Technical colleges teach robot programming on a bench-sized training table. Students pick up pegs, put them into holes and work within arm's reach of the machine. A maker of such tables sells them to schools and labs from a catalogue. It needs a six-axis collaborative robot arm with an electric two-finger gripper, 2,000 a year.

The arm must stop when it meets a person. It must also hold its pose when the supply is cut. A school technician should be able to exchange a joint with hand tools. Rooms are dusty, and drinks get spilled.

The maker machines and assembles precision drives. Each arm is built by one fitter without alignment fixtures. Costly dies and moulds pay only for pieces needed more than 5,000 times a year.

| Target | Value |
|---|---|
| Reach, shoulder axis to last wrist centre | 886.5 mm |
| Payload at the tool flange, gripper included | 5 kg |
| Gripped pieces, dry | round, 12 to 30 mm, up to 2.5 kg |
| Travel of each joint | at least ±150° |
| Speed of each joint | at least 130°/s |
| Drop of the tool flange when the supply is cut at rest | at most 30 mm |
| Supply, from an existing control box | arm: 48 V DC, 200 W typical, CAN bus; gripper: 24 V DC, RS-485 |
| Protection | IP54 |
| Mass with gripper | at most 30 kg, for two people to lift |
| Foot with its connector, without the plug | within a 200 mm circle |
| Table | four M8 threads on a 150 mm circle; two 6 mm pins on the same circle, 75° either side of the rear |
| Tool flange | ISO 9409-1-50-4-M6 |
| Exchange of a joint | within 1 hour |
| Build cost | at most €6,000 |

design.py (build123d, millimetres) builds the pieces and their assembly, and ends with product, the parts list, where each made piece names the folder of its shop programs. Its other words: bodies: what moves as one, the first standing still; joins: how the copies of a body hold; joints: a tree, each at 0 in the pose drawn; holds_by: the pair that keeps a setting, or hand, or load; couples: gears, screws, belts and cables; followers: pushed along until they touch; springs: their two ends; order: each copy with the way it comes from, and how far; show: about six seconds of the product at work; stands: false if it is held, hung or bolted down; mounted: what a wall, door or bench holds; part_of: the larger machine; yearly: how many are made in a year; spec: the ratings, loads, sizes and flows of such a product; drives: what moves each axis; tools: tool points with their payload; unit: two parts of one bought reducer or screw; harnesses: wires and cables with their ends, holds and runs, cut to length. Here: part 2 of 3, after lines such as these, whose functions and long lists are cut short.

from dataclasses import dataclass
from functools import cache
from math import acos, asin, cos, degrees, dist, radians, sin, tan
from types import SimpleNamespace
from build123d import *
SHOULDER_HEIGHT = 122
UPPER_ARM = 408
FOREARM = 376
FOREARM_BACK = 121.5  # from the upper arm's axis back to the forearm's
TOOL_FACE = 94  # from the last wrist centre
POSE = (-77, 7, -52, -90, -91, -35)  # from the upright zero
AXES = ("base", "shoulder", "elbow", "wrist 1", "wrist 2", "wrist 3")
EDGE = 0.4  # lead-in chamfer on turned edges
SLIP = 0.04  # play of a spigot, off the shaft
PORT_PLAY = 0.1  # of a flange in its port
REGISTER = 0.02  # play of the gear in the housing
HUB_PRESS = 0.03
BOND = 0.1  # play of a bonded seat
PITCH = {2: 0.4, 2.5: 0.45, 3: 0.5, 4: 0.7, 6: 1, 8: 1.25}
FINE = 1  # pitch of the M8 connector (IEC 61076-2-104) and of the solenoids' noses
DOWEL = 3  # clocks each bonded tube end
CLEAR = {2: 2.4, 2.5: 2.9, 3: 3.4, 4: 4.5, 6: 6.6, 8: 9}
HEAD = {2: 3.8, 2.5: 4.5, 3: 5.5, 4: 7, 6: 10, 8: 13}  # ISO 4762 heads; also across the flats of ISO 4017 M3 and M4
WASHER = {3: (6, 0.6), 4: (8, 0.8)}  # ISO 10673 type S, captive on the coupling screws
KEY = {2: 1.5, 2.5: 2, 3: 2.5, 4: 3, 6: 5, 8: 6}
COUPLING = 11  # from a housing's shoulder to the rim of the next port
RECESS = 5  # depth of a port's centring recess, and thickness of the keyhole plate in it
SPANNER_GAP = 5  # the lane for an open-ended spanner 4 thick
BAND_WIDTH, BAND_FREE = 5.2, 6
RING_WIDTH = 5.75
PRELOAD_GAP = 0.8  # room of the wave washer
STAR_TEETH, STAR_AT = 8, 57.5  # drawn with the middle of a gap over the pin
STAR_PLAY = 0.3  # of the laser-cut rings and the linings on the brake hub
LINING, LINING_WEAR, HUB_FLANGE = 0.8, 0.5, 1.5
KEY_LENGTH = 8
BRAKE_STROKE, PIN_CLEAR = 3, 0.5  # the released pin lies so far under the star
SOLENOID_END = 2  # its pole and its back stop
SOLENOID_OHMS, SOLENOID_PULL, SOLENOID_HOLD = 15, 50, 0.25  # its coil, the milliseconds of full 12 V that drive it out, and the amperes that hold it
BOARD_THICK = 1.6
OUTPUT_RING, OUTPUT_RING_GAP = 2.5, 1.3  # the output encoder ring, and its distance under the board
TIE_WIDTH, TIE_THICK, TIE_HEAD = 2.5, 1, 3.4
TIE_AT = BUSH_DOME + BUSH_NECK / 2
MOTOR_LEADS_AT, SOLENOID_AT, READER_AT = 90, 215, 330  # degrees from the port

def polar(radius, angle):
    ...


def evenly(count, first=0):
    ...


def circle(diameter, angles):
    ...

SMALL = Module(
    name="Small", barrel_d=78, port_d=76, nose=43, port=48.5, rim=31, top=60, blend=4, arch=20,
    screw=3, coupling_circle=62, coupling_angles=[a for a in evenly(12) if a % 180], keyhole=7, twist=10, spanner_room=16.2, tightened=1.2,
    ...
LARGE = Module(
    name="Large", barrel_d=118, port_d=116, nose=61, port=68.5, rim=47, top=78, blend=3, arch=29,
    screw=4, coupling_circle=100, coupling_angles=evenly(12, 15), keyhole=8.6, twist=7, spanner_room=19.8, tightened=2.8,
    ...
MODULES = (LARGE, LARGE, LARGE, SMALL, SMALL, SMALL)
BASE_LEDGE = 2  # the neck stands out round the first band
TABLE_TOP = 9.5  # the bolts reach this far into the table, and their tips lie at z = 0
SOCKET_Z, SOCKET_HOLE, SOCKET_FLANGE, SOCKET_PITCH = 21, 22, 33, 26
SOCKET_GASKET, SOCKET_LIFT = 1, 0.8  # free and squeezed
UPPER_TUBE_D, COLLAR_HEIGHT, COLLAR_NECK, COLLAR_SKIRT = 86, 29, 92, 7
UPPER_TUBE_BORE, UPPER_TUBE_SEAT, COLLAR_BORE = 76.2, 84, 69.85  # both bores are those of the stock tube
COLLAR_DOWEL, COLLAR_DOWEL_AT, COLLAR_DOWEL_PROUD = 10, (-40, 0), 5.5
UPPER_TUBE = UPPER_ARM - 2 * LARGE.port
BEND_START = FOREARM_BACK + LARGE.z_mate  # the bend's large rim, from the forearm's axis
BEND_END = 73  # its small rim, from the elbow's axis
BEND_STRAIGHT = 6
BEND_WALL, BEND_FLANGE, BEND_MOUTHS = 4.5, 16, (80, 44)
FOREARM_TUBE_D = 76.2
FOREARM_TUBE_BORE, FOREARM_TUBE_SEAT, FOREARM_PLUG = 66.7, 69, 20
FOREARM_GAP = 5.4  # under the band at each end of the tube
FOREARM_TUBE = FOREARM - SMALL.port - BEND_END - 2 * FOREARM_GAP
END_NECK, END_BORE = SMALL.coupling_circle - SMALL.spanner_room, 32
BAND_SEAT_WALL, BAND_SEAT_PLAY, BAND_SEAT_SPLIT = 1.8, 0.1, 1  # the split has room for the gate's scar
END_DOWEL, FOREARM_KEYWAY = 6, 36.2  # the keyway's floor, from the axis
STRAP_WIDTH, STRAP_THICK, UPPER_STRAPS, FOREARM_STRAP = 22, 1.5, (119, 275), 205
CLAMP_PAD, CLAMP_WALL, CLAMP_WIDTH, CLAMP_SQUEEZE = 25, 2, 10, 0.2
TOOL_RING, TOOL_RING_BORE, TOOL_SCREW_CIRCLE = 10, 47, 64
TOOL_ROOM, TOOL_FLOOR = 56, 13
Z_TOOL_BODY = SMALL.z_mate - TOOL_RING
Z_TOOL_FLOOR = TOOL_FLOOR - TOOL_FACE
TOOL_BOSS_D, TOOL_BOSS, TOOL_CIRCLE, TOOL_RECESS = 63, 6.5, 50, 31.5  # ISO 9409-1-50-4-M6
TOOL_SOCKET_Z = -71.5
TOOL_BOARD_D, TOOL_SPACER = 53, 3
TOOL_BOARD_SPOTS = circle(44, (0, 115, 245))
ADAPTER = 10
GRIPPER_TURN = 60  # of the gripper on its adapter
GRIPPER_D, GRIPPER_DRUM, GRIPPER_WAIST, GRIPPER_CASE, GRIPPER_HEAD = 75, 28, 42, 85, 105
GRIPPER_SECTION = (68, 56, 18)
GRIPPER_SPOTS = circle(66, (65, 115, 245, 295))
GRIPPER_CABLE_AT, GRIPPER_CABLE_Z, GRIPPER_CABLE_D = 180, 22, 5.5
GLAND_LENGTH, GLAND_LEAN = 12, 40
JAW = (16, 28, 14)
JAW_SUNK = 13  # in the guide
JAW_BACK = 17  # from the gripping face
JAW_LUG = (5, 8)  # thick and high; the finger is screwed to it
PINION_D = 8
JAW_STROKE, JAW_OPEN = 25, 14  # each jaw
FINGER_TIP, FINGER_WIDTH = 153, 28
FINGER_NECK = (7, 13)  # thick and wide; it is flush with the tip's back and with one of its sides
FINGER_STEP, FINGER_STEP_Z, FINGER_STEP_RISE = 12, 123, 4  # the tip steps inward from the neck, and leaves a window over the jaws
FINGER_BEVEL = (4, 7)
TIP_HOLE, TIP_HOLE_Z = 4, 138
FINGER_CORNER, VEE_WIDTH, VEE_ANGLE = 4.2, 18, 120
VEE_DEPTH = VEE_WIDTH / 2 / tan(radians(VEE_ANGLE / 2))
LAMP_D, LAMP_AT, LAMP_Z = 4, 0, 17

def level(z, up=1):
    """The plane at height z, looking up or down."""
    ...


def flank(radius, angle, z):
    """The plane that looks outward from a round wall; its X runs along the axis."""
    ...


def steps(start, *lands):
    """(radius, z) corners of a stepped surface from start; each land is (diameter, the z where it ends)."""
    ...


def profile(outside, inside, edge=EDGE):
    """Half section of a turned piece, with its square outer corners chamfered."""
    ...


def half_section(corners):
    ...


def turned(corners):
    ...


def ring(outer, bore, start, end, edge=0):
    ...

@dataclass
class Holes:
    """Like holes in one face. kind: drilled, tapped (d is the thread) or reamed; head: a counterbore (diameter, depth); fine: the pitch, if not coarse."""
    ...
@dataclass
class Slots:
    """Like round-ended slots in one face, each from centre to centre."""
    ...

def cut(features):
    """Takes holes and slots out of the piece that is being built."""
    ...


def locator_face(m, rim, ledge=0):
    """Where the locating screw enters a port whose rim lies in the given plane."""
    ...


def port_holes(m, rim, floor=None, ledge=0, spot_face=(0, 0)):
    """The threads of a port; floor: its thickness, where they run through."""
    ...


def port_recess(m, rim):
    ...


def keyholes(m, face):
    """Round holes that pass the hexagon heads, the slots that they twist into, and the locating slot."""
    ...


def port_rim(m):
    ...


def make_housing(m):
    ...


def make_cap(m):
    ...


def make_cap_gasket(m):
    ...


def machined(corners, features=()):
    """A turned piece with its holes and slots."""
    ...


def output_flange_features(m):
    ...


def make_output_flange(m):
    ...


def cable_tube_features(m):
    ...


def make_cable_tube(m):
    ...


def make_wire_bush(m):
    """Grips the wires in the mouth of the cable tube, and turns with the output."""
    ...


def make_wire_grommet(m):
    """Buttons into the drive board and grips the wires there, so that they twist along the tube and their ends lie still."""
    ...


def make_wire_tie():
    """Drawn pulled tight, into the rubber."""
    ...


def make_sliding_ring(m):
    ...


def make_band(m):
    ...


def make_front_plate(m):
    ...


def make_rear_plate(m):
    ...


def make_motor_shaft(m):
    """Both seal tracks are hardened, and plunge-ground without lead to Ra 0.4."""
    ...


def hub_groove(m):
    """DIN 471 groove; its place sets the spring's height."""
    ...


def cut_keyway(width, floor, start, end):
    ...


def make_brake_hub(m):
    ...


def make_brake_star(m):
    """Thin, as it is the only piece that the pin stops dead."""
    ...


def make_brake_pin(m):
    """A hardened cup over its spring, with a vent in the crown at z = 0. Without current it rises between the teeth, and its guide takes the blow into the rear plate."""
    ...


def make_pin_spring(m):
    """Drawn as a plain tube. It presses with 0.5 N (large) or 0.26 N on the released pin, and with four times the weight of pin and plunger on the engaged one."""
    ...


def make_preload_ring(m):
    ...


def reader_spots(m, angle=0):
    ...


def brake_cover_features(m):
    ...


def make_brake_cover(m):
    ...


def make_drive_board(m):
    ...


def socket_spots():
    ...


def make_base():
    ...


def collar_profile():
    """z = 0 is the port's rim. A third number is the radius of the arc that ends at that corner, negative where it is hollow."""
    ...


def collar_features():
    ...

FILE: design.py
def make_collar():
    corners = collar_profile()
    with BuildPart() as collar:
        with BuildSketch(Plane.XZ):
            with BuildLine():
                for a, b in zip(corners, corners[1:] + corners[:1]):
                    if len(b) == 3:
                        RadiusArc(a[:2], b[:2], -b[2])
                    else:
                        Line(a[:2], b)
            make_face()
        revolve(axis=Axis.Z)
        cut(collar_features())
    return collar.part


def upper_tube_profile():
    seat, shoulder = UPPER_TUBE_SEAT - BOND, COLLAR_HEIGHT + 0.1
    return profile(steps(0, (seat, shoulder), (UPPER_TUBE_D, UPPER_TUBE - shoulder), (seat, UPPER_TUBE)), steps(0, (UPPER_TUBE_BORE, UPPER_TUBE)))


def upper_tube_notches():
    """One at each end, in line, for the collars' dowels: they set the elbow's axis parallel to the shoulder's"""
    ends = [((side * (UPPER_TUBE / 2 + 1), 0), (side * (UPPER_TUBE / 2 - COLLAR_DOWEL_PROUD), 0)) for side in (1, -1)]
    return Slots("dowel notches", flank(UPPER_TUBE_D / 2, 180, UPPER_TUBE / 2), ends, DOWEL + SLIP, (UPPER_TUBE_D - UPPER_TUBE_BORE) / 2 + 0.1, True)


def make_upper_tube():
    return machined(upper_tube_profile(), [upper_tube_notches()])


# ================================================================ Forearm; X runs along it from the elbow's axis
def bend_rims():
    return level(BEND_START), Plane((BEND_END, 0, 0), x_dir=(0, 0, -1), z_dir=(1, 0, 0))


def elbow_sections(z, back, front, x, low, high):
    """Round sections that fan from back..front at height z to low..high at x."""
    sections = []
    for turn in (0, 22.5, 45, 67.5, 90):
        along, down = polar(1, turn)
        outer, inner = (Vector(x - (x - a) * along, 0, z - (z - b) * down) for a, b in ((back, low), (front, high)))
        across = inner - outer
        with BuildSketch(Plane((outer + inner) / 2, x_dir=across, z_dir=Vector(0, 1, 0).cross(across))) as section:
            Circle(across.length / 2)
        sections.append(section.sketch)
    return sections


def bend_skin(stock=0):
    large, small = LARGE.port_d / 2, SMALL.port_d / 2
    with BuildPart() as skin:
        loft(elbow_sections(BEND_START - BEND_STRAIGHT, -large, large, BEND_END - BEND_STRAIGHT, -small, small))
        for rim, radius in zip(bend_rims(), (large, small)):
            with BuildSketch(rim.offset(stock)):
                Circle(radius)
            extrude(amount=-BEND_STRAIGHT - stock)
    return skin.part


def bend_room(prints=0):
    """The cored hollow, which leaves a thick flange for the threads at each end"""
    large, small = LARGE.port_d / 2 - BEND_WALL, SMALL.port_d / 2 - BEND_WALL
    with BuildPart() as room:
        loft(elbow_sections(BEND_START - BEND_STRAIGHT, -large, large, BEND_END - BEND_STRAIGHT, -small, small))
        for rim in bend_rims():
            split(bisect_by=rim.offset(-BEND_FLANGE), keep=Keep.BOTTOM)
        for rim, mouth in zip(bend_rims(), BEND_MOUTHS):
            with BuildSketch(rim.offset(prints)):
                Circle(mouth / 2)
            extrude(amount=-BEND_FLANGE - prints)
    return room.part


def bend_features():
    return port_holes(LARGE, bend_rims()[0]) + port_holes(SMALL, bend_rims()[1])


def make_forearm_bend():
    with BuildPart() as bend:
        add(bend_skin())
        add(bend_room(), mode=Mode.SUBTRACT)
        for m, rim in zip((LARGE, SMALL), bend_rims()):
            add(port_recess(m, rim), mode=Mode.SUBTRACT)
        cut(bend_features())
    return bend.part


def forearm_tube_profile():
    seat = FOREARM_PLUG + 1
    return profile(steps(0, (FOREARM_TUBE_D, FOREARM_TUBE)), steps(0, (FOREARM_TUBE_SEAT, seat), (FOREARM_TUBE_BORE, FOREARM_TUBE - seat), (FOREARM_TUBE_SEAT, FOREARM_TUBE)))


def make_forearm_tube():
    """One keyway takes the dowels of both end flanges, and sets the first wrist axis parallel to the elbow's"""
    with BuildPart() as tube:
        revolve(half_section(forearm_tube_profile()), Axis.Z)
        cut_keyway(DOWEL + SLIP, FOREARM_KEYWAY, 0, FOREARM_TUBE)
    return tube.part


def end_flange_profile():
    """A keyhole plate, a spanner gap under the band, and a plug that is bonded into the tube; z = 0 is the port's rim"""
    end = FOREARM_GAP + FOREARM_PLUG
    return profile(steps(-RECESS, (SMALL.spigot_d - PORT_PLAY, SPANNER_GAP / 2), (SMALL.lip_d, FOREARM_GAP), (FOREARM_TUBE_SEAT - BOND, end)),
                   steps(-RECESS, (END_BORE, FOREARM_GAP + 4), (FOREARM_TUBE_SEAT - 7, end)), 0.2)


def spanner_groove():
    return (END_NECK, 0, SPANNER_GAP)


def end_flange_features():
    plug = flank(FOREARM_TUBE_SEAT / 2, 0, FOREARM_GAP + FOREARM_PLUG - 5)
    return [*keyholes(SMALL, level(-RECESS, -1)), Holes("dowel hole", plug, [(0, 0)], DOWEL - 0.02, 3.6, "reamed", True)]


def make_end_flange():
    with BuildPart() as flange:
        revolve(half_section(end_flange_profile()), Axis.Z)
        add(ring(SMALL.port_d, *spanner_groove()), mode=Mode.SUBTRACT)
        cut(end_flange_features())
    return flange.part


def band_seat_profile():
    """The rim carries the band across its width; the web passes over the screw heads and stands on the groove's floor."""
    floor, outer, lean = END_NECK / 2, SMALL.lip_d / 2, 0.1
    front, back, inner = BAND_SEAT_PLAY, SPANNER_GAP - BAND_SEAT_PLAY, outer - BAND_SEAT_WALL
    return [(outer, front), (outer - lean, back), (floor, back), (floor, back - BAND_SEAT_WALL), (inner - lean, back - BAND_SEAT_WALL), (inner, front)]


def make_band_seat():
    """Half a ring. At the forearm tube's ends a sliding ring has no room to slide, so two of these close each spanner groove"""
    with BuildPart() as seat:
        revolve(half_section(band_seat_profile()), Axis.Z)
        split(bisect_by=Plane.ZX.offset(BAND_SEAT_SPLIT / 2), keep=Keep.TOP)
    return seat.part


# ================================================================ Tool end
def tool_ring_profile():
    spigot = Z_TOOL_BODY - 1.5
    return profile(steps(spigot, (TOOL_ROOM - SLIP, Z_TOOL_BODY), (SMALL.port_d, SMALL.z_mate)), steps(spigot, (TOOL_RING_BORE, SMALL.z_face), (SMALL.spigot_d, SMALL.z_mate)))


def tool_ring_features():
    floor = TOOL_RING - RECESS
    return [
        Holes("body screw holes", level(SMALL.z_face), circle(TOOL_SCREW_CIRCLE, evenly(12, 15)), CLEAR[2], floor, through=True, sink=4.7),
        *port_holes(SMALL, level(SMALL.z_mate), floor, spot_face=(7, 0.2)),
    ]


def make_tool_ring():
    return machined(tool_ring_profile(), tool_ring_features())


def tool_body_profile():
    return profile(steps(-TOOL_FACE, (TOOL_BOSS_D, TOOL_BOSS - TOOL_FACE), (SMALL.port_d, Z_TOOL_BODY)),
                   steps(-TOOL_FACE, (TOOL_RECESS, 6 - TOOL_FACE), (0, Z_TOOL_FLOOR), (TOOL_ROOM, Z_TOOL_BODY)), 0.6)


def tool_body_features():
    face = level(-TOOL_FACE, -1)
    return [
        Holes("tool threads", face, circle(TOOL_CIRCLE, evenly(4, 45)), 6, 8, "tapped"),
        Holes("tool pin hole", face, circle(TOOL_CIRCLE, [90]), 6.01, 6, "reamed"),
        Holes("ring threads", level(Z_TOOL_BODY), circle(TOOL_SCREW_CIRCLE, evenly(12, 15)), 2, 6, "tapped"),
        Holes("board threads", level(Z_TOOL_FLOOR), TOOL_BOARD_SPOTS, 2.5, 4.2, "tapped"),
        Holes("socket thread", flank(SMALL.port_d / 2, 180, TOOL_SOCKET_Z), [(0, 0)], 8, (SMALL.port_d - TOOL_ROOM) / 2 + 0.5, "tapped", True, head=(11, 1), fine=FINE),
    ]


def make_tool_body():
    return machined(tool_body_profile(), tool_body_features())


def tool_board_outline():
    with BuildSketch() as board:
        Circle(TOOL_BOARD_D / 2)
    return board.sketch


def make_tool_board():
    with BuildPart() as board:
        extrude(tool_board_outline(), BOARD_THICK)
        with Locations(TOOL_BOARD_SPOTS):
            Hole(2.7 / 2)
    return board.part


# ================================================================ Gripper adapter and fingers
def adapter_profile():
    """Its lower spigot fits ISO 9409-1-50-4-M6, the upper one centres the gripper."""
    return profile(steps(-3, (TOOL_RECESS - SLIP, 0), (GRIPPER_D, ADAPTER), (TOOL_RECESS - SLIP, ADAPTER + 2)), steps(-3, (22, ADAPTER + 2)), 0.6)


def adapter_features():
    top = level(ADAPTER)
    return [
        Holes("screw holes", top, circle(TOOL_CIRCLE, evenly(4, 45)), CLEAR[6], ADAPTER, through=True, head=(11, 6.4)),
        Holes("pin hole", top, circle(TOOL_CIRCLE, [90]), 5.97, ADAPTER, "reamed", True),
        Holes("gripper threads", top.rotated((0, 0, GRIPPER_TURN)), GRIPPER_SPOTS, 4, ADAPTER, "tapped", True),
    ]


def make_gripper_adapter():
    return machined(adapter_profile(), adapter_features())


JAW_TOP = GRIPPER_HEAD - JAW_SUNK + JAW[2]
FINGER_BACK = FINGER_STEP + FINGER_NECK[0]
NECK_Y = (FINGER_NECK[1] - FINGER_WIDTH) / 2
FINGER_SCREWS_Y = [NECK_Y + side * FINGER_NECK[1] / 4 for side in (-1, 1)]
FINGER_SCREW_Z = JAW_TOP + 4.5


def finger_outline():
    """With the gripping face on x = 0: the neck stands on the jaw, against its lug, and the tip reaches in over it."""
    with BuildSketch(Plane.XZ) as side:
        Polygon((0, FINGER_STEP_Z + FINGER_STEP_RISE), (FINGER_STEP, FINGER_STEP_Z), (FINGER_STEP, JAW_TOP), (FINGER_BACK, JAW_TOP),
                (FINGER_BACK, FINGER_TIP - FINGER_BEVEL[1]), (FINGER_BACK - FINGER_BEVEL[0], FINGER_TIP), (0, FINGER_TIP), align=None)
        fillet(side.vertices().sort_by_distance((FINGER_STEP, FINGER_STEP_Z))[0], FINGER_CORNER)
    return side.sketch


def finger_features():
    return [
        Holes("neck threads", flank(FINGER_BACK, 0, FINGER_SCREW_Z), [(0, -y) for y in FINGER_SCREWS_Y], 3, FINGER_NECK[0], "tapped", True),
        Holes("tip hole", flank(FINGER_BACK, 0, TIP_HOLE_Z), [(0, 0)], TIP_HOLE, FINGER_BACK - VEE_DEPTH / 2, through=True),
    ]


def make_finger():
    with BuildPart() as finger:
        extrude(finger_outline(), FINGER_WIDTH / 2, both=True)
        with Locations((0, NECK_Y + FINGER_NECK[1] / 2, JAW_TOP)):  # the notch beside the neck
            Box(FINGER_BACK, FINGER_WIDTH, FINGER_STEP_Z - JAW_TOP, align=Align.MIN, mode=Mode.SUBTRACT)
        with BuildSketch(level(JAW_TOP)):  # a vee centres round pegs of 10 to 35 mm
            Polygon((0, -VEE_WIDTH / 2), (VEE_DEPTH, 0), (0, VEE_WIDTH / 2), align=None)
        extrude(amount=FINGER_TIP - JAW_TOP, mode=Mode.SUBTRACT)
        cut(finger_features())
    return finger.part


# ================================================================ Bought: strain wave gear with its crossed roller bearing
def raceway(m):
    pitch, half = m.roller_circle / 2, (m.roller + 0.02) * sin(radians(45))
    return half_section([(pitch - half, m.z_rollers), (pitch, m.z_rollers - half), (pitch + half, m.z_rollers), (pitch, m.z_rollers + half)])


def o_ring_bores(m):
    """Of the 1 mm cords in front of the circular spline and behind the flexspline."""
    return m.cup_d + 2, m.roller_circle + 3


def gear_screw_holes(m):
    return Holes("gear screw holes", level(m.z_outer_ring, -1), circle(m.gear_circle, m.rib_angles), CLEAR[m.screw], m.gear_w + m.hat_w)


def make_roller_outer_ring(m):
    with BuildPart() as race:
        add(ring(m.gear_d - REGISTER, m.roller_circle + 1, m.z_outer_ring, m.z_hat, EDGE))
        revolve(raceway(m), Axis.Z, mode=Mode.SUBTRACT)
        add(make_output_seal(m), mode=Mode.SUBTRACT)
        cut([gear_screw_holes(m)])
    return race.part


def spline_threads(m):
    return Holes("spline threads", level(m.z_inner_ring, -1), circle(m.spline_circle, m.spline_angles), m.screw, 10)


def make_roller_inner_ring(m):
    with BuildPart() as race:
        add(ring(m.roller_circle - 1, m.cup_d + 2, m.z_inner_ring, m.z_hat - 1, EDGE))
        revolve(raceway(m), Axis.Z, mode=Mode.SUBTRACT)
        cut([spline_threads(m)])
    return race.part


def make_crossed_rollers(m):
    with BuildPart() as rollers:
        add(ring(m.roller_circle + 0.6, m.roller_circle - 0.6, m.z_rollers - 0.5, m.z_rollers + 0.5))
        with Locations([Rot(0, 0, a) * Pos(m.roller_circle / 2, 0, m.z_rollers) * Rot(0, 45 * (-1) ** k, 0) for k, a in enumerate(evenly(m.rollers))]):
            Cylinder(m.roller / 2, m.roller - 0.3)
    return rollers.part


def make_output_seal(m):
    """Drawn free: its lip is 0.7 under the inner ring's diameter."""
    return ring(m.roller_circle + 3.5, m.roller_circle - 1.7, m.z_outer_ring, m.z_outer_ring + 3)


def make_circular_spline(m):
    groove = o_ring_bores(m)[0]
    with BuildPart() as spline:
        add(ring(m.spline_d - SLIP, m.cup_d + 0.1, m.z_spline, m.z_inner_ring, EDGE))
        add(ring(groove + 2.2, groove - 0.4, m.z_spline, m.z_spline + 0.8), mode=Mode.SUBTRACT)
        with Locations(circle(m.spline_circle, m.spline_angles)):
            Hole(CLEAR[m.screw] / 2, m.nose + COUPLING)
    return spline.part


def make_flexspline(m):
    """Hat type: a thin cup whose brim is bolted to the housing."""
    groove = o_ring_bores(m)[1]
    with BuildPart() as hat:
        outside = steps(m.z_wave, (m.cup_d, m.z_hat), (m.gear_d - REGISTER, m.z_plate))
        revolve(half_section(profile(outside, steps(m.z_wave, (m.cup_d - 1, m.z_hat + 0.6), (m.roller_circle, m.z_plate)), 0)), Axis.Z)
        add(ring(groove + 2.2, groove - 0.4, m.z_plate - 0.8, m.z_plate), mode=Mode.SUBTRACT)
        cut([gear_screw_holes(m)])
    return hat.part


def make_wave_generator(m):
    """The oval cam in its thin ball bearing, with a hub bored H6 to the shaft's seat and its two flats."""
    middle, ball = m.z_wave + m.spline_w / 2, 0.6 * m.spline_w
    track = m.cup_d - 3.5 - ball
    with BuildPart() as wave:
        revolve(half_section(profile(steps(m.z_wave, (m.cup_d - 1.1, m.z_wave + m.spline_w), (m.seat_d + 6, m.z_wave_back)), steps(m.z_wave, (m.seat_d, m.z_wave_back)), 0)), Axis.Z)
        chamfer(wave.edges().group_by(Axis.Z)[-1].sort_by(SortBy.RADIUS)[0], 0.3)
        with BuildSketch(level(m.z_wave)):
            Circle(m.seat_d / 2 + 1)
            Rectangle(m.flats + SLIP, m.cup_d, mode=Mode.SUBTRACT)
        extrude(amount=m.z_wave_back - m.z_wave)
        for start, end in ((m.z_wave, middle - 0.5), (middle + 0.5, m.z_wave + m.spline_w)):
            add(ring(track + ball, track - ball, start, end), mode=Mode.SUBTRACT)
        with Locations((0, 0, middle)), PolarLocations(track / 2, 15):
            Cylinder(ball / 2 - 0.1, ball)
    return wave.part


# ================================================================ Bought: frameless motor, bearings, brake solenoid and encoders
def stator_slots(m):
    with BuildSketch(level(m.z_stack)) as slots:
        with PolarLocations((m.stator_bore + m.stator_d - 3) / 4, m.slots):
            Rectangle((m.stator_d - m.stator_bore) / 2 - 5, 5)
    return slots.sketch


def make_stator(m):
    with BuildPart() as stator:
        add(ring(m.stator_d, m.stator_bore, m.z_stack, m.z_stack_back, 0.3))
        extrude(stator_slots(m), m.stack, mode=Mode.SUBTRACT)
    return stator.part


def make_winding(m):
    with BuildPart() as winding:
        extrude(stator_slots(m), m.stack)
        for start in (m.z_stack - m.winding, m.z_stack_back):
            add(ring(m.stator_d - 4, m.stator_bore + 3, start, start + m.winding))
    return winding.part


def make_rotor(m):
    with BuildPart() as rotor:
        add(ring(m.stator_bore - 1, m.rotor_bore, m.z_stack, m.z_stack_back, 0.3))
        with BuildSketch(level(m.z_stack)):
            with PolarLocations(m.stator_bore / 2, m.poles):
                Rectangle(4.5, 1)
        extrude(amount=m.stack, mode=Mode.SUBTRACT)
    return rotor.part


def ball_track(bore, outside, width, play=0):
    with BuildPart() as track:
        with Locations((0, 0, width / 2)):
            Torus((outside + bore) / 4, (outside - bore) / 4 - 0.9 + play)
    return track.part


def make_bearing_inner(bore, outside, width):
    with BuildPart() as inner:
        add(ring(bore + (outside - bore) / 3, bore, 0, width, 0.3))
        add(ball_track(bore, outside, width, 0.02), mode=Mode.SUBTRACT)
    return inner.part


def make_bearing_outer(bore, outside, width):
    with BuildPart() as outer:
        add(ring(outside, outside - 3, 0, width, 0.3))
        add(ring(outside - 2, bore + (outside - bore) / 3 + 0.1, 0.4, width - 0.4))
        add(ball_track(bore, outside, width))
    return outer.part


def make_shaft_seal(shaft, bore, width):
    """Drawn free: its case is 0.2 over the bore, and its lip 0.5 under the shaft. The open side, at z = 0, faces the grease."""
    outer, inner = bore / 2 + 0.1, shaft / 2 - 0.25
    return turned([(outer - EDGE, 0), (outer, EDGE), (outer, width), (inner + 0.8, width), (inner, 1), (inner, 0.6), (inner + 0.8, 0.6),
                   (inner + 1.4, width - 1), (outer - 1, width - 1), (outer - 1, 0)])


def make_wave_washer(m):
    return ring(m.bearing_d - 0.5, m.bearing_d - 3.5, 0, PRELOAD_GAP)


def make_slip_spring(m):
    return ring(m.spring_d, m.sleeve_d + 0.5, 0, m.spring_fitted)


def make_circlip(groove, thick):
    with BuildPart() as clip:
        with BuildSketch():
            with Locations((0.4, 0)):
                Circle(groove / 2 + 2.4 * thick)
            Circle(groove / 2, mode=Mode.SUBTRACT)
            Rectangle(groove, 2, align=(Align.MAX, Align.CENTER), mode=Mode.SUBTRACT)
        extrude(amount=thick)
    return clip.part


def make_snap_ring(m):
    with BuildPart() as clip:
        with BuildSketch():
            Circle(m.snap_groove / 2)
            Circle(m.snap_groove / 2 - 1.5 * m.snap_t, mode=Mode.SUBTRACT)
            Rectangle(m.snap_groove, 4, align=(Align.MAX, Align.CENTER), mode=Mode.SUBTRACT)
        extrude(amount=m.snap_t)
    return clip.part


def make_key(m):
    with BuildPart() as key:
        with BuildSketch():
            SlotOverall(KEY_LENGTH, m.key)
        extrude(amount=m.key)
    return key.part


def make_solenoid(m):
    with BuildPart() as solenoid:
        add(ring(m.solenoid_d, 0, 0, m.solenoid_h, EDGE))
        add(ring(m.solenoid_thread, 0, -m.cover_plate, 0))
        add(ring(m.rod_d + 0.1, 0, -m.cover_plate, SOLENOID_END), mode=Mode.SUBTRACT)
        add(ring(m.plunger_d + 0.1, 0, SOLENOID_END, m.solenoid_h - SOLENOID_END), mode=Mode.SUBTRACT)
    return solenoid.part


def make_plunger(m):
    """Drawn with current. Its rod passes outside the teeth and holds the brake pin down, so the solenoid takes no side load."""
    top = m.solenoid_h - SOLENOID_END - BRAKE_STROKE
    tip = m.z_pin_top - m.z_cover_top
    return turned(profile(steps(tip, (m.rod_d, SOLENOID_END), (m.plunger_d, top)), steps(tip, (0, top)), 0.2))


def make_motor_encoder_ring(m):
    return ring(m.motor_ring, m.ring_seat, 0, 4, 0.3)


def make_output_encoder_ring(m):
    return ring(m.output_ring, m.tube_d - 0.5, 0, OUTPUT_RING)


def make_read_head(m):
    with BuildPart() as head:
        with Locations((m.motor_ring / 2 + 5.5, 0)):
            Box(6, 18, 2, align=(Align.CENTER, Align.CENTER, Align.MIN))
        with Locations((m.motor_ring / 2 + 0.4, 0)):
            Box(8.1, 8, 5.5, align=(Align.MIN, Align.CENTER, Align.MIN))
        with Locations(reader_spots(m)):
            Hole(1.1)
    return head.part


# ================================================================ Bought: fasteners
def make_screw(standard, d, length):
    """The face that bears, or the top of a countersunk or headless screw, is z = 0, and the shank points down."""
    with BuildPart() as screw:
        add(turned([(0, -length), (0.38 * d, -length), (d / 2, 0.12 * d - length), (d / 2, 0), (0, 0)]))
        top, key = 0, KEY[d]
        if standard == "ISO4762":
            top = d
            add(turned([(0, 0), (HEAD[d] / 2, 0), (HEAD[d] / 2, 0.9 * d), (0.45 * HEAD[d], d), (0, d)]))
        elif standard == "ISO10642":
            key = 0.65 * d
            add(turned([(0, -0.62 * d), (d / 2, -0.62 * d), (1.12 * d, 0), (0, 0)]))
        elif standard == "ISO4026":
            key = d / 2
        with BuildSketch(level(top)):
            RegularPolygon((HEAD[d] if standard == "ISO4017" else key) / 2, 6, major_radius=False)
        if standard == "ISO4017":
            extrude(amount={3: 2, 4: 2.8}[d])
        else:
            extrude(amount=-d / 2, mode=Mode.SUBTRACT)
    return screw.part


def make_coupling_screw(d, length):
    """The face of its washer is z = 0."""
    outer, thick = WASHER[d]
    with BuildPart() as screw:
        add(Pos(0, 0, thick) * make_screw("ISO4017", d, length))
        Cylinder(outer / 2, thick, align=(Align.CENTER, Align.CENTER, Align.MIN))
    return screw.part


def make_pillar(d, flats, length, stud, tapped):
    with BuildPart() as pillar:
        with BuildSketch():
            RegularPolygon(flats / 2, 6, major_radius=False)
        extrude(amount=length)
        add(ring(d, 0, -stud, 0))
        with Locations((0, 0, length)):
            Hole(d / 2, tapped)
    return pillar.part


# ================================================================ Bought: sockets, gripper and straps
def socket_flange():
    with BuildSketch() as flange:
        RectangleRounded(SOCKET_FLANGE, SOCKET_FLANGE, 3)
        with Locations(socket_spots()):
            Circle(CLEAR[3] / 2, mode=Mode.SUBTRACT)
    return flange.sketch


def make_socket_gasket():
    with BuildPart() as gasket:
        extrude(socket_flange(), SOCKET_GASKET / 2, both=True)
        Hole(SOCKET_HOLE / 2)
    return gasket.part


def make_base_socket():
    with BuildPart() as socket:
        extrude(socket_flange(), 2.5)
        add(ring(SOCKET_HOLE - 0.4, 0, -12, 0, EDGE))
        add(ring(24, 20, 2, 16, EDGE))
        with BuildSketch(level(2.5)):
            with PolarLocations(5.5, 5):
                Circle(1.2)
        extrude(amount=9)
    return socket.part


def make_tool_socket():
    with BuildPart() as socket:
        add(ring(8, 0, -9, 8))
        add(ring(10, 0, 0, 2))
        with Locations((0, 0, 8)):
            Hole(2.8, 5)
    return socket.part


def make_socket_cap():
    with BuildPart() as cap:
        add(ring(10.5, 0, 2, 11, 0.8))
        with BuildSketch(level(2)):
            Circle(4)
        extrude(amount=7, mode=Mode.SUBTRACT)
        with BuildSketch(level(2)):
            with PolarLocations(5.3, 24):
                RegularPolygon(0.4, 4)
        extrude(amount=9, mode=Mode.SUBTRACT)
    return cap.part


def gripper_screw_holes():
    return Holes("screw holes", level(GRIPPER_CASE), GRIPPER_SPOTS, CLEAR[4], GRIPPER_CASE - ADAPTER, head=(7.6, GRIPPER_CASE - ADAPTER - 8))


def gripper_gland():
    """The tip of the cable's sleeve, which leans toward the wrist."""
    return Location(flank(GRIPPER_D / 2 - 4, GRIPPER_CABLE_AT, GRIPPER_CABLE_Z)) * Rot(0, -GLAND_LEAN, 0) * Pos(0, 0, GLAND_LENGTH)


def lamp_seat():
    return Holes("lamp seat", flank(GRIPPER_D / 2, LAMP_AT, LAMP_Z), [(0, 0)], LAMP_D, 2)


def make_gripper_case():
    with BuildPart() as case:
        radius = GRIPPER_D / 2
        revolve(half_section([(TOOL_RECESS / 2, ADAPTER), (radius - 1, ADAPTER), (radius, ADAPTER + 1), (radius, GRIPPER_DRUM), (GRIPPER_SECTION[1] / 2 - 1, GRIPPER_WAIST),
                              (0, GRIPPER_WAIST), (0, ADAPTER + 2.5), (TOOL_RECESS / 2, ADAPTER + 2.5)]), Axis.Z)
        chamfer(case.edges().filter_by(GeomType.CIRCLE).group_by(Axis.Z)[0].sort_by(SortBy.RADIUS)[0], EDGE)
        with BuildSketch(level(GRIPPER_DRUM - 2)):
            RectangleRounded(*GRIPPER_SECTION)
        extrude(amount=GRIPPER_CASE - GRIPPER_DRUM + 2)
        with BuildSketch(Plane(gripper_gland())):
            Circle(4)
        extrude(amount=-GLAND_LENGTH, taper=-5)
        cut([gripper_screw_holes(), lamp_seat()])
    return case.part


def jaw_section(play):
    floor = GRIPPER_HEAD - JAW_SUNK
    with BuildSketch(Plane.YZ) as section:
        with Locations((0, floor + 2)):
            Rectangle(JAW[1] + 6 + play, 4 + play)
        with Locations((0, floor + JAW[2] / 2)):
            Rectangle(JAW[1] + play, JAW[2])
    return section.sketch


def make_gripper_head():
    with BuildPart() as head:
        with BuildSketch(level(GRIPPER_CASE)):
            RectangleRounded(*GRIPPER_SECTION)
        with BuildSketch(level(GRIPPER_HEAD)):
            RectangleRounded(GRIPPER_SECTION[0] + 6, GRIPPER_SECTION[1] - 12, 8)
        loft()
        extrude(jaw_section(0.06), GRIPPER_D, both=True, mode=Mode.SUBTRACT)
        with Locations((0, 0, GRIPPER_HEAD - JAW_SUNK)):
            Box(2 * GRIPPER_D, 17, 8.4, mode=Mode.SUBTRACT)
        with Locations(level(GRIPPER_HEAD)), Locations(GRIPPER_SPOTS):
            Hole(3.8)
        with Locations(level(GRIPPER_HEAD)):
            Hole(2.5)
    return head.part


def lug_holes():
    return Holes("finger screw holes", flank(JAW_LUG[0] - FINGER_STEP, 180, FINGER_SCREW_Z), [(0, y) for y in FINGER_SCREWS_Y], CLEAR[3], JAW_LUG[0])


def make_gripper_jaw():
    """A slide with a lug for the finger, and the rack that the motor's pinion drives."""
    with BuildPart() as jaw:
        extrude(Pos(JAW_BACK - JAW[0], 0, 0) * jaw_section(0), JAW[0])
        with Locations((FINGER_STEP, NECK_Y, JAW_TOP)):
            Box(JAW_LUG[0], FINGER_NECK[1], JAW_LUG[1], align=(Align.MAX, Align.CENTER, Align.MIN))
        with Locations((JAW_BACK, PINION_D / 2 + 0.05, GRIPPER_HEAD - JAW_SUNK - 4)):
            for length, height in ((JAW[0], 4), (JAW[0] + JAW_STROKE + 4, 3.2)):
                Box(length, 4, height, align=(Align.MAX, Align.MIN, Align.MIN))
        cut([lug_holes()])
    return jaw.part


def make_gripper_pinion():
    floor = GRIPPER_HEAD - JAW_SUNK - 4.15
    return turned(profile(steps(GRIPPER_CASE + 0.05, (5 - SLIP, floor), (PINION_D, floor + 3.3)), steps(GRIPPER_CASE + 0.05, (0, floor + 3.3)), 0))


def cable_centre(tube_d):
    return (tube_d + GRIPPER_CABLE_D) / 2 + 0.2


def make_strap(tube_d):
    """Wound round a tube and over the cable, which lies on +X."""
    with BuildPart() as strap:
        with BuildSketch():
            for grow, mode in ((STRAP_THICK, Mode.ADD), (0, Mode.SUBTRACT)):
                tube, cable = tube_d / 2 + grow, GRIPPER_CABLE_D / 2 + 0.1 + grow
                angle = degrees(acos((tube - cable) / cable_centre(tube_d)))
                with BuildLine():
                    wrap = CenterArc((0, 0), tube, angle, 360 - 2 * angle)
                    over = CenterArc((cable_centre(tube_d), 0), cable, -angle, 2 * angle)
                    Line(wrap @ 1, over @ 0)
                    Line(over @ 1, wrap @ 0)
                make_face(mode=mode)
        extrude(amount=STRAP_WIDTH / 2, both=True)
    return strap.part


CLAMP_EYE = (LARGE.barrel_d + GRIPPER_CABLE_D) / 2 + CLAMP_WALL


def make_cable_clamp():
    """A pad that lies on the housing's barrel, and an eye that is latched round the cable, on +X."""
    with BuildPart() as clamp:
        add(ring(LARGE.barrel_d + 2 * CLAMP_WALL, LARGE.barrel_d, -CLAMP_PAD / 2, CLAMP_PAD / 2))
        with Locations((CLAMP_EYE, 0, 0)):
            Box(CLAMP_PAD, CLAMP_PAD, CLAMP_PAD, mode=Mode.INTERSECT)
        with BuildSketch():
            with Locations((CLAMP_EYE - CLAMP_WALL, 0)):
                SlotCenterToCenter(2 * CLAMP_WALL, GRIPPER_CABLE_D + 2 * CLAMP_WALL)
            Circle((LARGE.barrel_d + CLAMP_WALL) / 2, mode=Mode.SUBTRACT)
        extrude(amount=CLAMP_WIDTH / 2, both=True)
        with Locations((CLAMP_EYE, 0, 0)):
            Hole((GRIPPER_CABLE_D - CLAMP_SQUEEZE) / 2)
    return clamp.part

def module_frames():
    """For each joint the frame of its housing and of its output, whose X points to the locating screw."""
    def through_port(x, z):
        return Location(Plane((x, 0, z), x_dir=(0, 0, 1), z_dir=(1, 0, 0)))

    turn = [Rot(0, 0, angle) for angle in POSE]
    outputs = [Pos(0, 0, SHOULDER_HEIGHT) * BASE]
    housings = [outputs[0] * Rot(0, 0, 180) * turn[0]]
    outputs.append(housings[0] * through_port(LARGE.step, 0))
    housings.append(outputs[1] * turn[1])
    housings.append(housings[1] * Pos(UPPER_ARM, 0, 0) * Rot(0, 0, 180))
    outputs.append(housings[2] * Rot(0, 0, 180) * turn[2])
    housings.append(outputs[2] * Pos(FOREARM, 0, -FOREARM_BACK) * Rot(0, 180, 0))
    for k in (3, 4):
        outputs.append(housings[k] * turn[k])
        housings.append(outputs[k] * through_port(0, -SMALL.step))
    outputs.append(housings[5] * turn[5])
    return housings, outputs


TABLE = Pos(0, 0, TABLE_TOP)
BASE = TABLE * Rot(0, 0, 90)
HOUSINGS, OUTPUTS = module_frames()
ELBOW = OUTPUTS[2] * Pos(0, 0, -FOREARM_BACK)
TOOL = OUTPUTS[5] * Location(level(-TOOL_FACE, -1))
HAND = TOOL * Rot(0, 0, GRIPPER_TURN)
LINKS = ("foot", "shoulder link", "upper arm", "forearm", "wrist link 1", "wrist link 2", "tool end")
HOUSING_LINKS = [LINKS[k] for k in (1, 2, 2, 3, 4, 5)]
OUTPUT_LINKS = [LINKS[k] for k in (0, 1, 3, 4, 5, 6)]
UP, DOWN = (0, 0, 1), (0, 0, -1)


def point(frame, *at):
    return [round(v, 4) for v in (frame * Pos(*at)).position]


def way(frame, *direction):
    return [round(v, 7) for v in ((frame * Pos(*direction)).position - frame.position).normalized()]


# ================================================================ Pieces
ORANGE, BLACK, ANODISED, ALUMINIUM, STEEL, BLACKENED = "#f07a12 paint", "#1c1c1e paint", "black anodised", "aluminium", "steel", "blackened steel"
PIECES, BUILDERS, PLACES = {}, {}, {}
BODIES, JOINS, ORDER = {link: [] for link in LINKS}, [], []


def made(name, material, finish, builder, *sizes):
    PIECES[name] = {"folder": name.lower().replace(" ", "_"), "material": material, "finish": finish}
    BUILDERS[name] = (builder, sizes)


def bought(name, what, finish, builder, *sizes, **words):
    PIECES[name] = {"bought": what, "finish": finish, **words}
    BUILDERS[name] = (builder, sizes)


def screw(name, standard, d, length, finish=BLACKENED, **words):
    bought(name, f"{standard} M{d}x{length}", finish, make_screw, standard, d, length, **words)


def thread(d, start, end, male=False, frame=Location(), fine=0):
    return {"male": male, "d": d, "pitch": fine or PITCH[d], "from": point(frame, 0, 0, start), "to": point(frame, 0, 0, end)}


def threads(holes):
    return [thread(holes.d, 0, -holes.depth, frame=seat) for seat in holes.seats()]


def coupling_screw(name, d, length):
    bought(name, f"hexagon screw M{d}x{length} with captive washer, ISO 10644, grade 8.8", BLACKENED, make_coupling_screw, d, length,
           material="steel", threads=[thread(d, 0, WASHER[d][1] - length, True)])


def pillar(name, d, flats, length, stud, tapped):
    bought(name, f"hexagon standoff M{d}x{length}, male-female, nickel-plated", "nickel", make_pillar, d, flats, length, stud, tapped,
           material="brass", threads=[thread(d, 0, -stud, True), thread(d, length, length - tapped)])


def list_module(m, grams):
    n = m.name
    made(f"{n} housing", "aluminium A380", ORANGE, make_housing, m)
    made(f"{n} cap", "aluminium A380", BLACK, make_cap, m)
    made(f"{n} cap gasket", "rubber NBR", "black rubber", make_cap_gasket, m)
    made(f"{n} output flange", "aluminium 7075-T6", ANODISED, make_output_flange, m)
    made(f"{n} cable tube", "aluminium 6061-T6", ALUMINIUM, make_cable_tube, m)
    made(f"{n} wire bush", "rubber NBR", "black rubber", make_wire_bush, m)
    made(f"{n} sliding ring", "acetal (POM)", "black plastic", make_sliding_ring, m)
    made(f"{n} band", "rubber NBR", "black rubber", make_band, m)
    made(f"{n} front plate", "aluminium 6061-T6", ALUMINIUM, make_front_plate, m)
    made(f"{n} rear plate", "aluminium 6061-T6", ALUMINIUM, make_rear_plate, m)
    made(f"{n} brake cover", "aluminium 6061-T6", ALUMINIUM, make_brake_cover, m)
    made(f"{n} motor shaft", "alloy steel 42CrMo4", STEEL, make_motor_shaft, m)
    made(f"{n} brake hub", "steel C45", BLACKENED, make_brake_hub, m)
    made(f"{n} brake star", "spring steel", BLACKENED, make_brake_star, m)
    made(f"{n} preload ring", "spring steel", BLACKENED, make_preload_ring, m)
    made(f"{n} drive board", "FR4", "green", make_drive_board, m)
    made(f"{n} wire grommet", "rubber NBR", "black rubber", make_wire_grommet, m)
    made(f"{n} brake pin", "case-hardening steel 16MnCr5", STEEL, make_brake_pin, m)
    made(f"{n} pin spring", "spring steel", STEEL, make_pin_spring, m)
    gear = f"strain wave reducer, hat type, size {m.gear_size}, ratio {m.ratio - 1}, with crossed roller bearing, {m.peak} Nm peak"
    bought(f"{n} roller outer ring", gear, STEEL, make_roller_outer_ring, m, material="steel", grams=grams["outer ring"])
    bought(f"{n} roller inner ring", gear, STEEL, make_roller_inner_ring, m, material="steel", grams=grams["inner ring"], threads=threads(spline_threads(m)))
    bought(f"{n} crossed rollers", gear, "chrome", make_crossed_rollers, m, material="steel", grams=grams["rollers"])
    bought(f"{n} output seal", gear, "black rubber", make_output_seal, m, material="rubber NBR")
    bought(f"{n} circular spline", gear, STEEL, make_circular_spline, m, material="steel", grams=grams["spline"])
    bought(f"{n} flexspline", gear, STEEL, make_flexspline, m, material="steel", grams=grams["hat"])
    bought(f"{n} wave generator", gear, STEEL, make_wave_generator, m, material="steel", grams=grams["wave"])
    motor = f"frameless brushless motor {m.stator_d}x{m.stack}, 48 V {m.motor}"
    bought(f"{n} stator", motor, "dark grey steel", make_stator, m, material="steel", grams=grams["stator"])
    bought(f"{n} winding", motor, "copper", make_winding, m, material="copper", grams=grams["winding"])
    bought(f"{n} rotor", f"magnet rotor {m.stator_bore - 1}x{m.stack}, {m.poles} poles, of the frameless kit", "nickel", make_rotor, m, material="steel", grams=grams["rotor"])
    bearing = "BEARING 6803" if m is SMALL else f"ball bearing {m.bearing}-2RS, {m.journal}x{m.bearing_d}x{m.bearing_w}"
    for name, what, sizes in (("bearing", bearing, (m.journal, m.bearing_d, m.bearing_w)), ("tube bearing", f"BEARING {m.tube_bearing}", (m.tube_d, m.tube_bearing_d, m.tube_bearing_w))):
        bought(f"{n} {name} inner ring", what, STEEL, make_bearing_inner, *sizes, material="steel")
        bought(f"{n} {name} outer ring", what, STEEL, make_bearing_outer, *sizes, material="steel", grams=grams[name])
    for name, shaft, bore in (("shaft seal", m.journal, m.seal_d), ("nose seal", m.nose_d, m.nose_seal_d)):
        bought(f"{n} {name}", f"radial shaft seal {shaft}x{bore}x{m.seal_w} NBR", "black rubber", make_shaft_seal, shaft, bore, m.seal_w, material="rubber NBR")
    bought(f"{n} wave washer", f"wave washer for a {m.bearing_d} mm bearing, 2 mm free, {m.bearing_preload} N fitted", BLACKENED, make_wave_washer, m, material="spring steel")
    bought(f"{n} slip spring", f"multi-turn wave spring for a {m.sleeve_d} mm shaft, {m.spring_free} mm free, {m.spring_rate} N/mm", BLACKENED, make_slip_spring, m, material="spring steel")
    bought(f"{n} friction lining", f"dry friction washer for torque limiters {m.lining_d}x{m.sleeve_d}x{LINING}, friction 0.3 to 0.4", "#6b5a45 plastic",
           ring, m.lining_d, m.sleeve_d + STAR_PLAY, 0, LINING, material="phenolic laminate")
    for name, shaft, groove, thick in (("circlip", m.seat_d, m.clip_groove, m.clip_t), ("brake circlip", m.sleeve_d, m.sleeve_groove, m.snap_t)):
        bought(f"{n} {name}", f"circlip DIN 471 {shaft}x{thick}", BLACKENED, make_circlip, groove, thick, material="spring steel", flexible=True)
    bought(f"{n} bearing circlip", f"circlip without lugs for a bore, SB {m.bearing_d}", BLACKENED, make_snap_ring, m, material="spring steel", flexible=True)
    bought(f"{n} hub key", f"parallel key DIN 6885 A {m.key}x{m.key}x{KEY_LENGTH}", STEEL, make_key, m, material="steel")
    for side, bore in zip(("front", "rear"), o_ring_bores(m)):
        bought(f"{n} {side} O-ring", f"ORING {bore}x1", "black rubber", Torus, (bore + 1) / 2, 0.5)
    solenoid = f"tubular push solenoid {m.solenoid_d} mm, {SOLENOID_OHMS} ohm, 12 V for {SOLENOID_PULL} ms and {SOLENOID_HOLD} A to hold, {BRAKE_STROKE} mm stroke, {m.solenoid_force} N at its start"
    bought(f"{n} brake solenoid", solenoid, "zinc steel", make_solenoid, m, material="steel", threads=[thread(m.solenoid_thread, 0, -m.cover_plate, True, fine=FINE)])
    bought(f"{n} solenoid plunger", solenoid, "chrome", make_plunger, m, material="steel")
    bought(f"{n} pin guide", f"dry plain bush ISO 3547 {m.pin_d}x{m.guide_d}x{m.guide}, steel-backed PTFE", "zinc steel", ring, m.guide_d + HUB_PRESS, m.pin_d, -m.guide, 0, 0.2, material="steel")
    bought(f"{n} motor encoder ring", f"incremental magnetic encoder ring {m.motor_ring}x{m.ring_seat}x4", "dark grey steel", make_motor_encoder_ring, m, material="steel")
    bought(f"{n} read head", f"magnetic encoder read head for a {m.motor_ring} mm ring, 3.3 V, with leads", "black plastic", make_read_head, m, material="PBT-GF30", grams=2)
    bought(f"{n} output encoder ring", f"absolute nonius magnetic encoder ring {m.output_ring} mm, axial, 32 and 31 pole pairs of {m.pole_width} mm, for {m.reader_chip}", BLACKENED, make_output_encoder_ring, m, material="steel")
    pillar(f"{n} cap pillar", m.screw, HEAD[m.screw], m.pillar, 6, 8)
    pillar(f"{n} board spacer", 2.5, 4.5, m.spacer, 4, 7)
    coupling_screw(f"{n} coupling screw", m.screw, 12)
    screw(f"{n} gear screw", "ISO4762", m.screw, m.gear_screw)
    screw(f"{n} flange screw", "ISO4762", m.screw, 20)
    screw(f"{n} cover screw", "ISO4762", m.screw, m.cover_screw)
    screw(f"{n} cap screw", "ISO4762", m.screw, 8)


list_module(LARGE, {"outer ring": 440, "inner ring": 390, "rollers": 28, "spline": 190, "hat": 112, "wave": 150, "stator": 560, "winding": 400, "rotor": 230, "bearing": 17, "tube bearing": 12})
list_module(SMALL, {"outer ring": 140, "inner ring": 104, "rollers": 11, "spline": 42, "hat": 42, "wave": 36, "stator": 115, "winding": 90, "rotor": 36, "bearing": 5, "tube bearing": 4})
made("Base", "aluminium A356", BLACK, make_base)
made("Collar", "aluminium 6061-T6", ANODISED, make_collar)
made("Upper tube", "aluminium 6061-T6", ORANGE, make_upper_tube)
made("Forearm bend", "aluminium A356", ORANGE, make_forearm_bend)
made("Forearm tube", "aluminium 6061-T6", ORANGE, make_forearm_tube)
made("End flange", "aluminium 7075-T6", ANODISED, make_end_flange)
made("Band seat", "acetal (POM)", "black plastic", make_band_seat)
made("Tool ring", "aluminium 6061-T6", ANODISED, make_tool_ring)
made("Tool body", "aluminium 6061-T6", ANODISED, make_tool_body)
made("Tool board", "FR4", "green", make_tool_board)
made("Gripper adapter", "aluminium 6061-T6", ANODISED, make_gripper_adapter)
made("Finger", "aluminium 6061-T6", ANODISED, make_finger)
GRIPPER = "electric servo gripper, two parallel jaws, rack and pinion, 50 mm stroke, 140 N, 24 V 10 W"
bought("Gripper case", GRIPPER, "#4a4b50 paint", make_gripper_case, material="aluminium", grams=720)
bought("Gripper head", GRIPPER, BLACK, make_gripper_head, material="aluminium", grams=160)
bought("Gripper lamp", GRIPPER, "#3b4cf0 plastic", ring, LAMP_D, 0, -2, 0.3, 0.3, material="PC")
bought("Gripper pinion", GRIPPER, STEEL, make_gripper_pinion, material="steel")
bought("Gripper jaw", GRIPPER, BLACKENED, make_gripper_jaw, material="steel", grams=60)
bought("Base socket", "round flange socket, 4 pins and an earth pin bonded to its shell, 48 V 25 A", "nickel", make_base_socket, material="zinc", grams=40)
bought("Socket gasket", "flat gasket for a 33 mm socket flange", "black rubber", make_socket_gasket, material="rubber NBR")
bought("Tool socket", "M8x1 panel socket, 8 pins, with leads", "nickel", make_tool_socket, material="brass", threads=[thread(8, 0, -9, True, fine=FINE), thread(8, 2, 8, True, fine=FINE)])
bought("Socket cap", "knurled M8x1 dust cap", ALUMINIUM, make_socket_cap, material="aluminium", threads=[thread(8, 2, 9, fine=FINE)])
bought("Tool board spacer", "round spacer 2.7x5x3", "white plastic", ring, 5, 2.7, 0, TOOL_SPACER, material="PA6")
bought("Tool dowel", "ISO2338 6x12", STEEL, ring, 6, 0, 0, 12, 0.6)
bought("Collar dowel", f"ISO2338 {DOWEL}x{COLLAR_DOWEL}", STEEL, ring, DOWEL, 0, 0, COLLAR_DOWEL, 0.3)
bought("End flange dowel", f"ISO2338 {DOWEL}x{END_DOWEL}", STEEL, ring, DOWEL, 0, 0, END_DOWEL, 0.3)
bought("Upper arm strap", "hook-and-loop strap 22 x 350", "black fabric", make_strap, UPPER_TUBE_D, material="fabric")
bought("Forearm strap", "hook-and-loop strap 22 x 300", "black fabric", make_strap, FOREARM_TUBE_D, material="fabric")
bought("Cable clamp", "latching cable clamp for 5.5 mm, on a 25 x 25 adhesive pad", "black plastic", make_cable_clamp, material="PA6")
bought("Wire tie", f"cable tie {TIE_WIDTH} x 100, heat-stabilised to 105 C", "white plastic", make_wire_tie, material="PA6")
screw("Locating screw", "ISO4762", 3, 6)
screw("Base locating screw", "ISO4762", 3, 6 + BASE_LEDGE)
screw("Tube screw", "ISO10642", 2, 5, STEEL)
screw("Read head screw", "ISO4762", 2, 5, STEEL)
screw("Board screw", "ISO4762", 2.5, 8, STEEL)
screw("Collar screw", "ISO4762", 4, 20)
screw("Socket screw", "ISO4762", 3, 8, STEEL)
coupling_screw("Tool coupling screw", 3, 10)
screw("Tool ring screw", "ISO10642", 2, 10, STEEL)
screw("Adapter screw", "ISO4762", 6, 10)
screw("Gripper screw", "ISO4762", 4, 16, STEEL)
screw("Finger screw", "ISO4762", 3, 10, STEEL)
screw("Table bolt", "ISO4762", 8, 30, STEEL, hosted=True)


# ================================================================ Places, joins and order of assembly
def place(piece, body, frame, spots=(Location(),)):
    """Places copies of a piece on a body, and gives their names."""
    names = []
    for spot in spots:
        PLACES.setdefault(piece, []).append(frame * spot)
        names.append(f"{piece}-{len(PLACES[piece])}")
    BODIES.setdefault(body, []).extend(names)
    return names


def join(how, first, second):
    JOINS.extend([copy, second[0], how] for copy in first)


def put(order, names, frame=None, side=UP, travel=0, **words):
    """Adds a step: the copies come from that side of the frame."""
    order.append({"put": names, **({"from": way(frame, *side), "travel": travel} if travel else {}), **words})
    return names


def moves(frame, *shifts):
    return [[round(v, 4) for v in (frame * Pos(*shift)).position - frame.position] for shift in shifts]


def fit(order, piece, body, frame, side=UP, travel=0):
    return put(order, place(piece, body, frame), frame, side, travel)


def screw_in(order, piece, body, frame, seats, travel=40):
    return put(order, place(piece, body, frame, seats), frame * seats[0], UP, travel)


def group(name, order):
    ORDER.append({"group": name, "steps": order})
    return ["@" + name]


def on(spots, z):
    return [Pos(x, y, z) for x, y in spots]


def coupling_screws(order, m, body, frame, rim, piece=None):
    """They have a locking patch, and go in a turn short of tight."""
    return screw_in(order, piece or f"{m.name} coupling screw", body, frame, port_holes(m, rim)[0].seats(RECESS), 15)


def locate(m, body, rim, piece="Locating screw", ledge=0):
    return screw_in(ORDER, piece, body, rim, [Location(locator_face(m, Plane.XY, ledge))], 8)[0]


def couple(names, m, rim, side, body, screws, flange, *locator):
    """Keyhole coupling. The band waits on the housing and the ring is pushed back; the heads pass the round holes, and a short twist locks them.
    The spanner tightens them through the open lane. Only then is the ring slid across, or its two halves laid in, and the band stretched into its place.
    rim: the port's, looking out; side: UP if the flange comes to the port. Gives the locating screw."""
    put(ORDER, names, rim, side, 20, turn={"at": point(rim, 0, 0, 0), "axis": way(rim, *side), "angle": m.twist},
        aside={copy: moves(rim, (0, 0, BAND_WIDTH))[0] for copy in flange.ring}, tighten=screws, newton_metres=m.tightened)
    locating_screw = locate(m, body, rim, *locator)
    if not flange.ring:
        for angle in evenly(2):
            fit(ORDER, "Band seat", body, rim * Rot(0, 0, angle), (0, 1, 0), 45)
    put(ORDER, flange.band, in_place="opened")
    return locating_screw


def build_module(k):
    """Builds one joint aside, without its cap, and gives the copies that the rest refers to."""
    m, axis, at, out = MODULES[k], AXES[k], HOUSINGS[k], OUTPUTS[k]
    n, fixed, output, rotor = m.name, HOUSING_LINKS[k], OUTPUT_LINKS[k], f"{axis} rotor"

    def z(height):
        return at * Pos(0, 0, height)

    def bearing(order, kind, inner_body, outer_body, height, side):
        inner, outer = place(f"{n} {kind} inner ring", inner_body, z(height)), place(f"{n} {kind} outer ring", outer_body, z(height))
        put(order, inner + outer, at, side, 60)
        return inner, outer

    # The wave spring clamps the star between two dry linings with 99 N in the large joints and 30 N in the small ones; nothing is adjusted.
    # At the joint the star slips at 150 to 200 Nm and at 24 to 32 Nm: over the rated torque and under the gear's peak.
    # Worn-out linings cost 8% and 13% of that.
    order = []
    hub = fit(order, f"{n} brake hub", rotor, at)
    lining = fit(order, f"{n} friction lining", rotor, z(m.z_star_top), DOWN, 20)
    star = fit(order, f"{n} brake star", f"{axis} brake star", z(m.z_star) * Rot(0, 0, STAR_AT), DOWN, 20)
    for piece, height in (("friction lining", m.z_star - LINING), ("preload ring", m.z_preload_ring), ("slip spring", m.z_slip_spring), ("brake circlip", hub_groove(m)[1])):
        fit(order, f"{n} {piece}", rotor, z(height), DOWN, 20)
    brake_group = group(f"{axis} brake", order)

    order = []
    rear_plate = fit(order, f"{n} rear plate", fixed, at)
    rear_inner, _ = bearing(order, "bearing", rotor, fixed, m.z_rear_bearing, DOWN)
    fit(order, f"{n} bearing circlip", fixed, z(m.z_rear_bearing - m.snap_t), DOWN, 10)
    pin_axis = at * Pos(*polar(m.pin_r, SOLENOID_AT))
    join("press", fit(order, f"{n} pin guide", fixed, pin_axis * Pos(0, 0, m.z_guide_top), UP, 20), rear_plate)
    rear_group = group(f"{axis} rear plate", order)

    # The magnet rotor is bonded to the shaft; the bearings and the keyed brake hub are pressed on.
    order = []
    shaft = fit(order, f"{n} motor shaft", rotor, at)
    magnets = fit(order, f"{n} rotor", rotor, at, DOWN, 90)
    join("glue", magnets, shaft)
    front_inner, _ = bearing(order, "bearing", rotor, fixed, m.z_front_bearing, DOWN)
    put(order, rear_group, at, UP, 40)
    key = place(f"{n} hub key", rotor, at * Location(flank(m.hub_bore / 2 - m.key_sunk, 0, m.z_key)))
    put(order, key, path=moves(at, (m.key, 0, 0), (0, 0, 30)))
    put(order, brake_group, at, UP, 30)
    join("press", front_inner + rear_inner + hub, shaft)
    tube_inner, tube_outer = bearing(order, "tube bearing", output, rotor, m.z_tube_bearing, UP)
    join("press", tube_outer, hub)
    rotor_group = group(f"{axis} rotor", order)

    order = []
    plate = fit(order, f"{n} front plate", fixed, at)
    join("press", fit(order, f"{n} shaft seal", fixed, z(m.z_seal), UP, 20), plate)
    plate_group = group(f"{axis} front plate", order)

    # The nose seal runs on the motor shaft, and shuts the gear's grease off from the cable tube.
    order = []
    flange = fit(order, f"{n} output flange", output, out)
    join("press", fit(order, f"{n} nose seal", output, out * Location(level(m.z_nose_seal + m.seal_w, -1)), DOWN, 15), flange)
    flange_group = group(f"{axis} output flange", order)

    # From the front: stator, plate and gear.
    order = []
    housing = fit(order, f"{n} housing", fixed, at)
    stator, winding = place(f"{n} stator", fixed, at), place(f"{n} winding", fixed, at)
    put(order, stator + winding, at, DOWN, 90)
    join("glue", stator, housing)
    put(order, plate_group, at, DOWN, 60)
    join("press", plate, housing)
    fit(order, f"{n} rear O-ring", fixed, z(m.z_plate - 0.4), DOWN, 50)
    hat, wave = place(f"{n} flexspline", fixed, at), place(f"{n} wave generator", rotor, at)
    gear = [place(f"{n} {part}", fixed, at)[0] for part in ("roller outer ring", "crossed rollers", "output seal")]
    gear += [place(f"{n} {part}", output, out)[0] for part in ("roller inner ring", "circular spline")]
    put(order, hat + wave + gear, at, DOWN, 50)
    screw_in(order, f"{n} gear screw", fixed, at, gear_screw_holes(m).seats(), 50)

    # From behind: the rotor with its plate and brake, and the motor encoder.
    # The shaft is pressed into the wave generator, whose hub stands on a hollow anvil; the fit alone holds over ten times the motor's peak torque.
    fit(order, f"{n} wave washer", fixed, z(m.z_washer_seat), UP, 100)
    put(order, rotor_group, at, UP, 150)
    join("press", rear_plate, housing)
    join("press", wave, shaft)
    fit(order, f"{n} circlip", rotor, z(m.z_wave - m.clip_t), DOWN, 10)
    spring = fit(order, f"{n} pin spring", fixed, pin_axis * Pos(0, 0, m.z_pin_floor), UP, 50)
    pin = fit(order, f"{n} brake pin", f"{axis} brake pin", pin_axis * Pos(0, 0, m.z_pin_top), UP, 50)
    fit(order, f"{n} brake cover", fixed, at, UP, 60)
    screw_in(order, f"{n} cover screw", fixed, at, brake_cover_features(m)[0].seats(), 60)
    join("glue", fit(order, f"{n} motor encoder ring", rotor, z(m.z_motor_ring), UP, 40), hub)
    seat = at * Pos(*polar(m.solenoid_r, SOLENOID_AT), m.z_cover_top)
    solenoid = put(order, place(f"{n} brake solenoid", fixed, seat) + place(f"{n} solenoid plunger", f"{axis} plunger", seat), at, UP, 40)
    reader = fit(order, f"{n} read head", fixed, z(m.z_cover_top) * Rot(0, 0, READER_AT), UP, 40)
    screw_in(order, "Read head screw", fixed, at, on(reader_spots(m, READER_AT), m.z_cover_top + 2))
    screw_in(order, f"{n} board spacer", fixed, at, on(m.spacer_spots + m.inner_spots, m.z_cover_top))
    screw_in(order, f"{n} cap pillar", fixed, at, on(m.pillar_spots, m.z_cover_top))

    # The output: sliding ring, flange and cable tube. The band, which holds by its own stretch, follows when the coupling is tight.
    band = place(f"{n} band", fixed, z(-m.nose - BAND_WIDTH))
    join("press", band, housing)
    sliding_ring = fit(order, f"{n} sliding ring", fixed, z(-m.nose - BAND_WIDTH - RING_WIDTH), DOWN, 20)
    fit(order, f"{n} front O-ring", output, out * Pos(0, 0, m.z_spline + 0.4), DOWN, 20)
    put(order, flange_group, out, DOWN, 20)
    screw_in(order, f"{n} flange screw", output, out, output_flange_features(m)[0].seats())
    tube = fit(order, f"{n} cable tube", output, out, DOWN, 150)
    join("glue", tube_inner, tube)  # retaining compound, so that the ring doesn't creep on the tube
    screw_in(order, "Tube screw", output, out, cable_tube_features(m)[0].seats())
    mouth = out * Location(level(m.z_face + 0.1, -1))
    bush = fit(order, f"{n} wire bush", output, mouth, UP, 10)
    join("press", bush, tube)

    # Output encoder and board, which lifts off without disturbing it. The link wires are threaded through bush and grommet, and a tie closes each neck on them.
    join("glue", fit(order, f"{n} output encoder ring", output, out * Pos(0, 0, m.z_output_ring), UP, 30), tube)
    board = fit(order, f"{n} drive board", fixed, z(m.z_board), UP, 40)
    screw_in(order, "Board screw", fixed, at, on(m.spacer_spots + m.inner_spots, m.z_board_top))
    grommet = fit(order, f"{n} wire grommet", fixed, z(m.z_board_top), UP, 10)
    join("press", grommet, board)
    for neck, body, frame in ((bush, output, mouth), (grommet, fixed, z(m.z_board_top))):
        join("tie", put(order, place("Wire tie", body, frame * Pos(0, 0, TIE_AT)), in_place="tied"), neck)
    screws = coupling_screws(order, m, fixed, at, port_rim(m)) if fixed != "upper arm" else []
    return SimpleNamespace(group=group(f"{axis} module", order), port=at * Location(port_rim(m)), housing=housing[0], stator=stator[0], winding=winding[0], rotor=magnets[0],
                           hat=hat[0], spline=gear[-1], wave=wave[0], solenoid=solenoid[0], plunger=solenoid[1], pin=pin[0], spring=spring[0], pin_axis=pin_axis,
                           solenoid_seat=seat, lining=lining[0], star=star[0], reader=reader[0], board=board[0], grommet=grommet[0], bush=bush[0],
                           screws=screws, ring=sliding_ring, band=band)
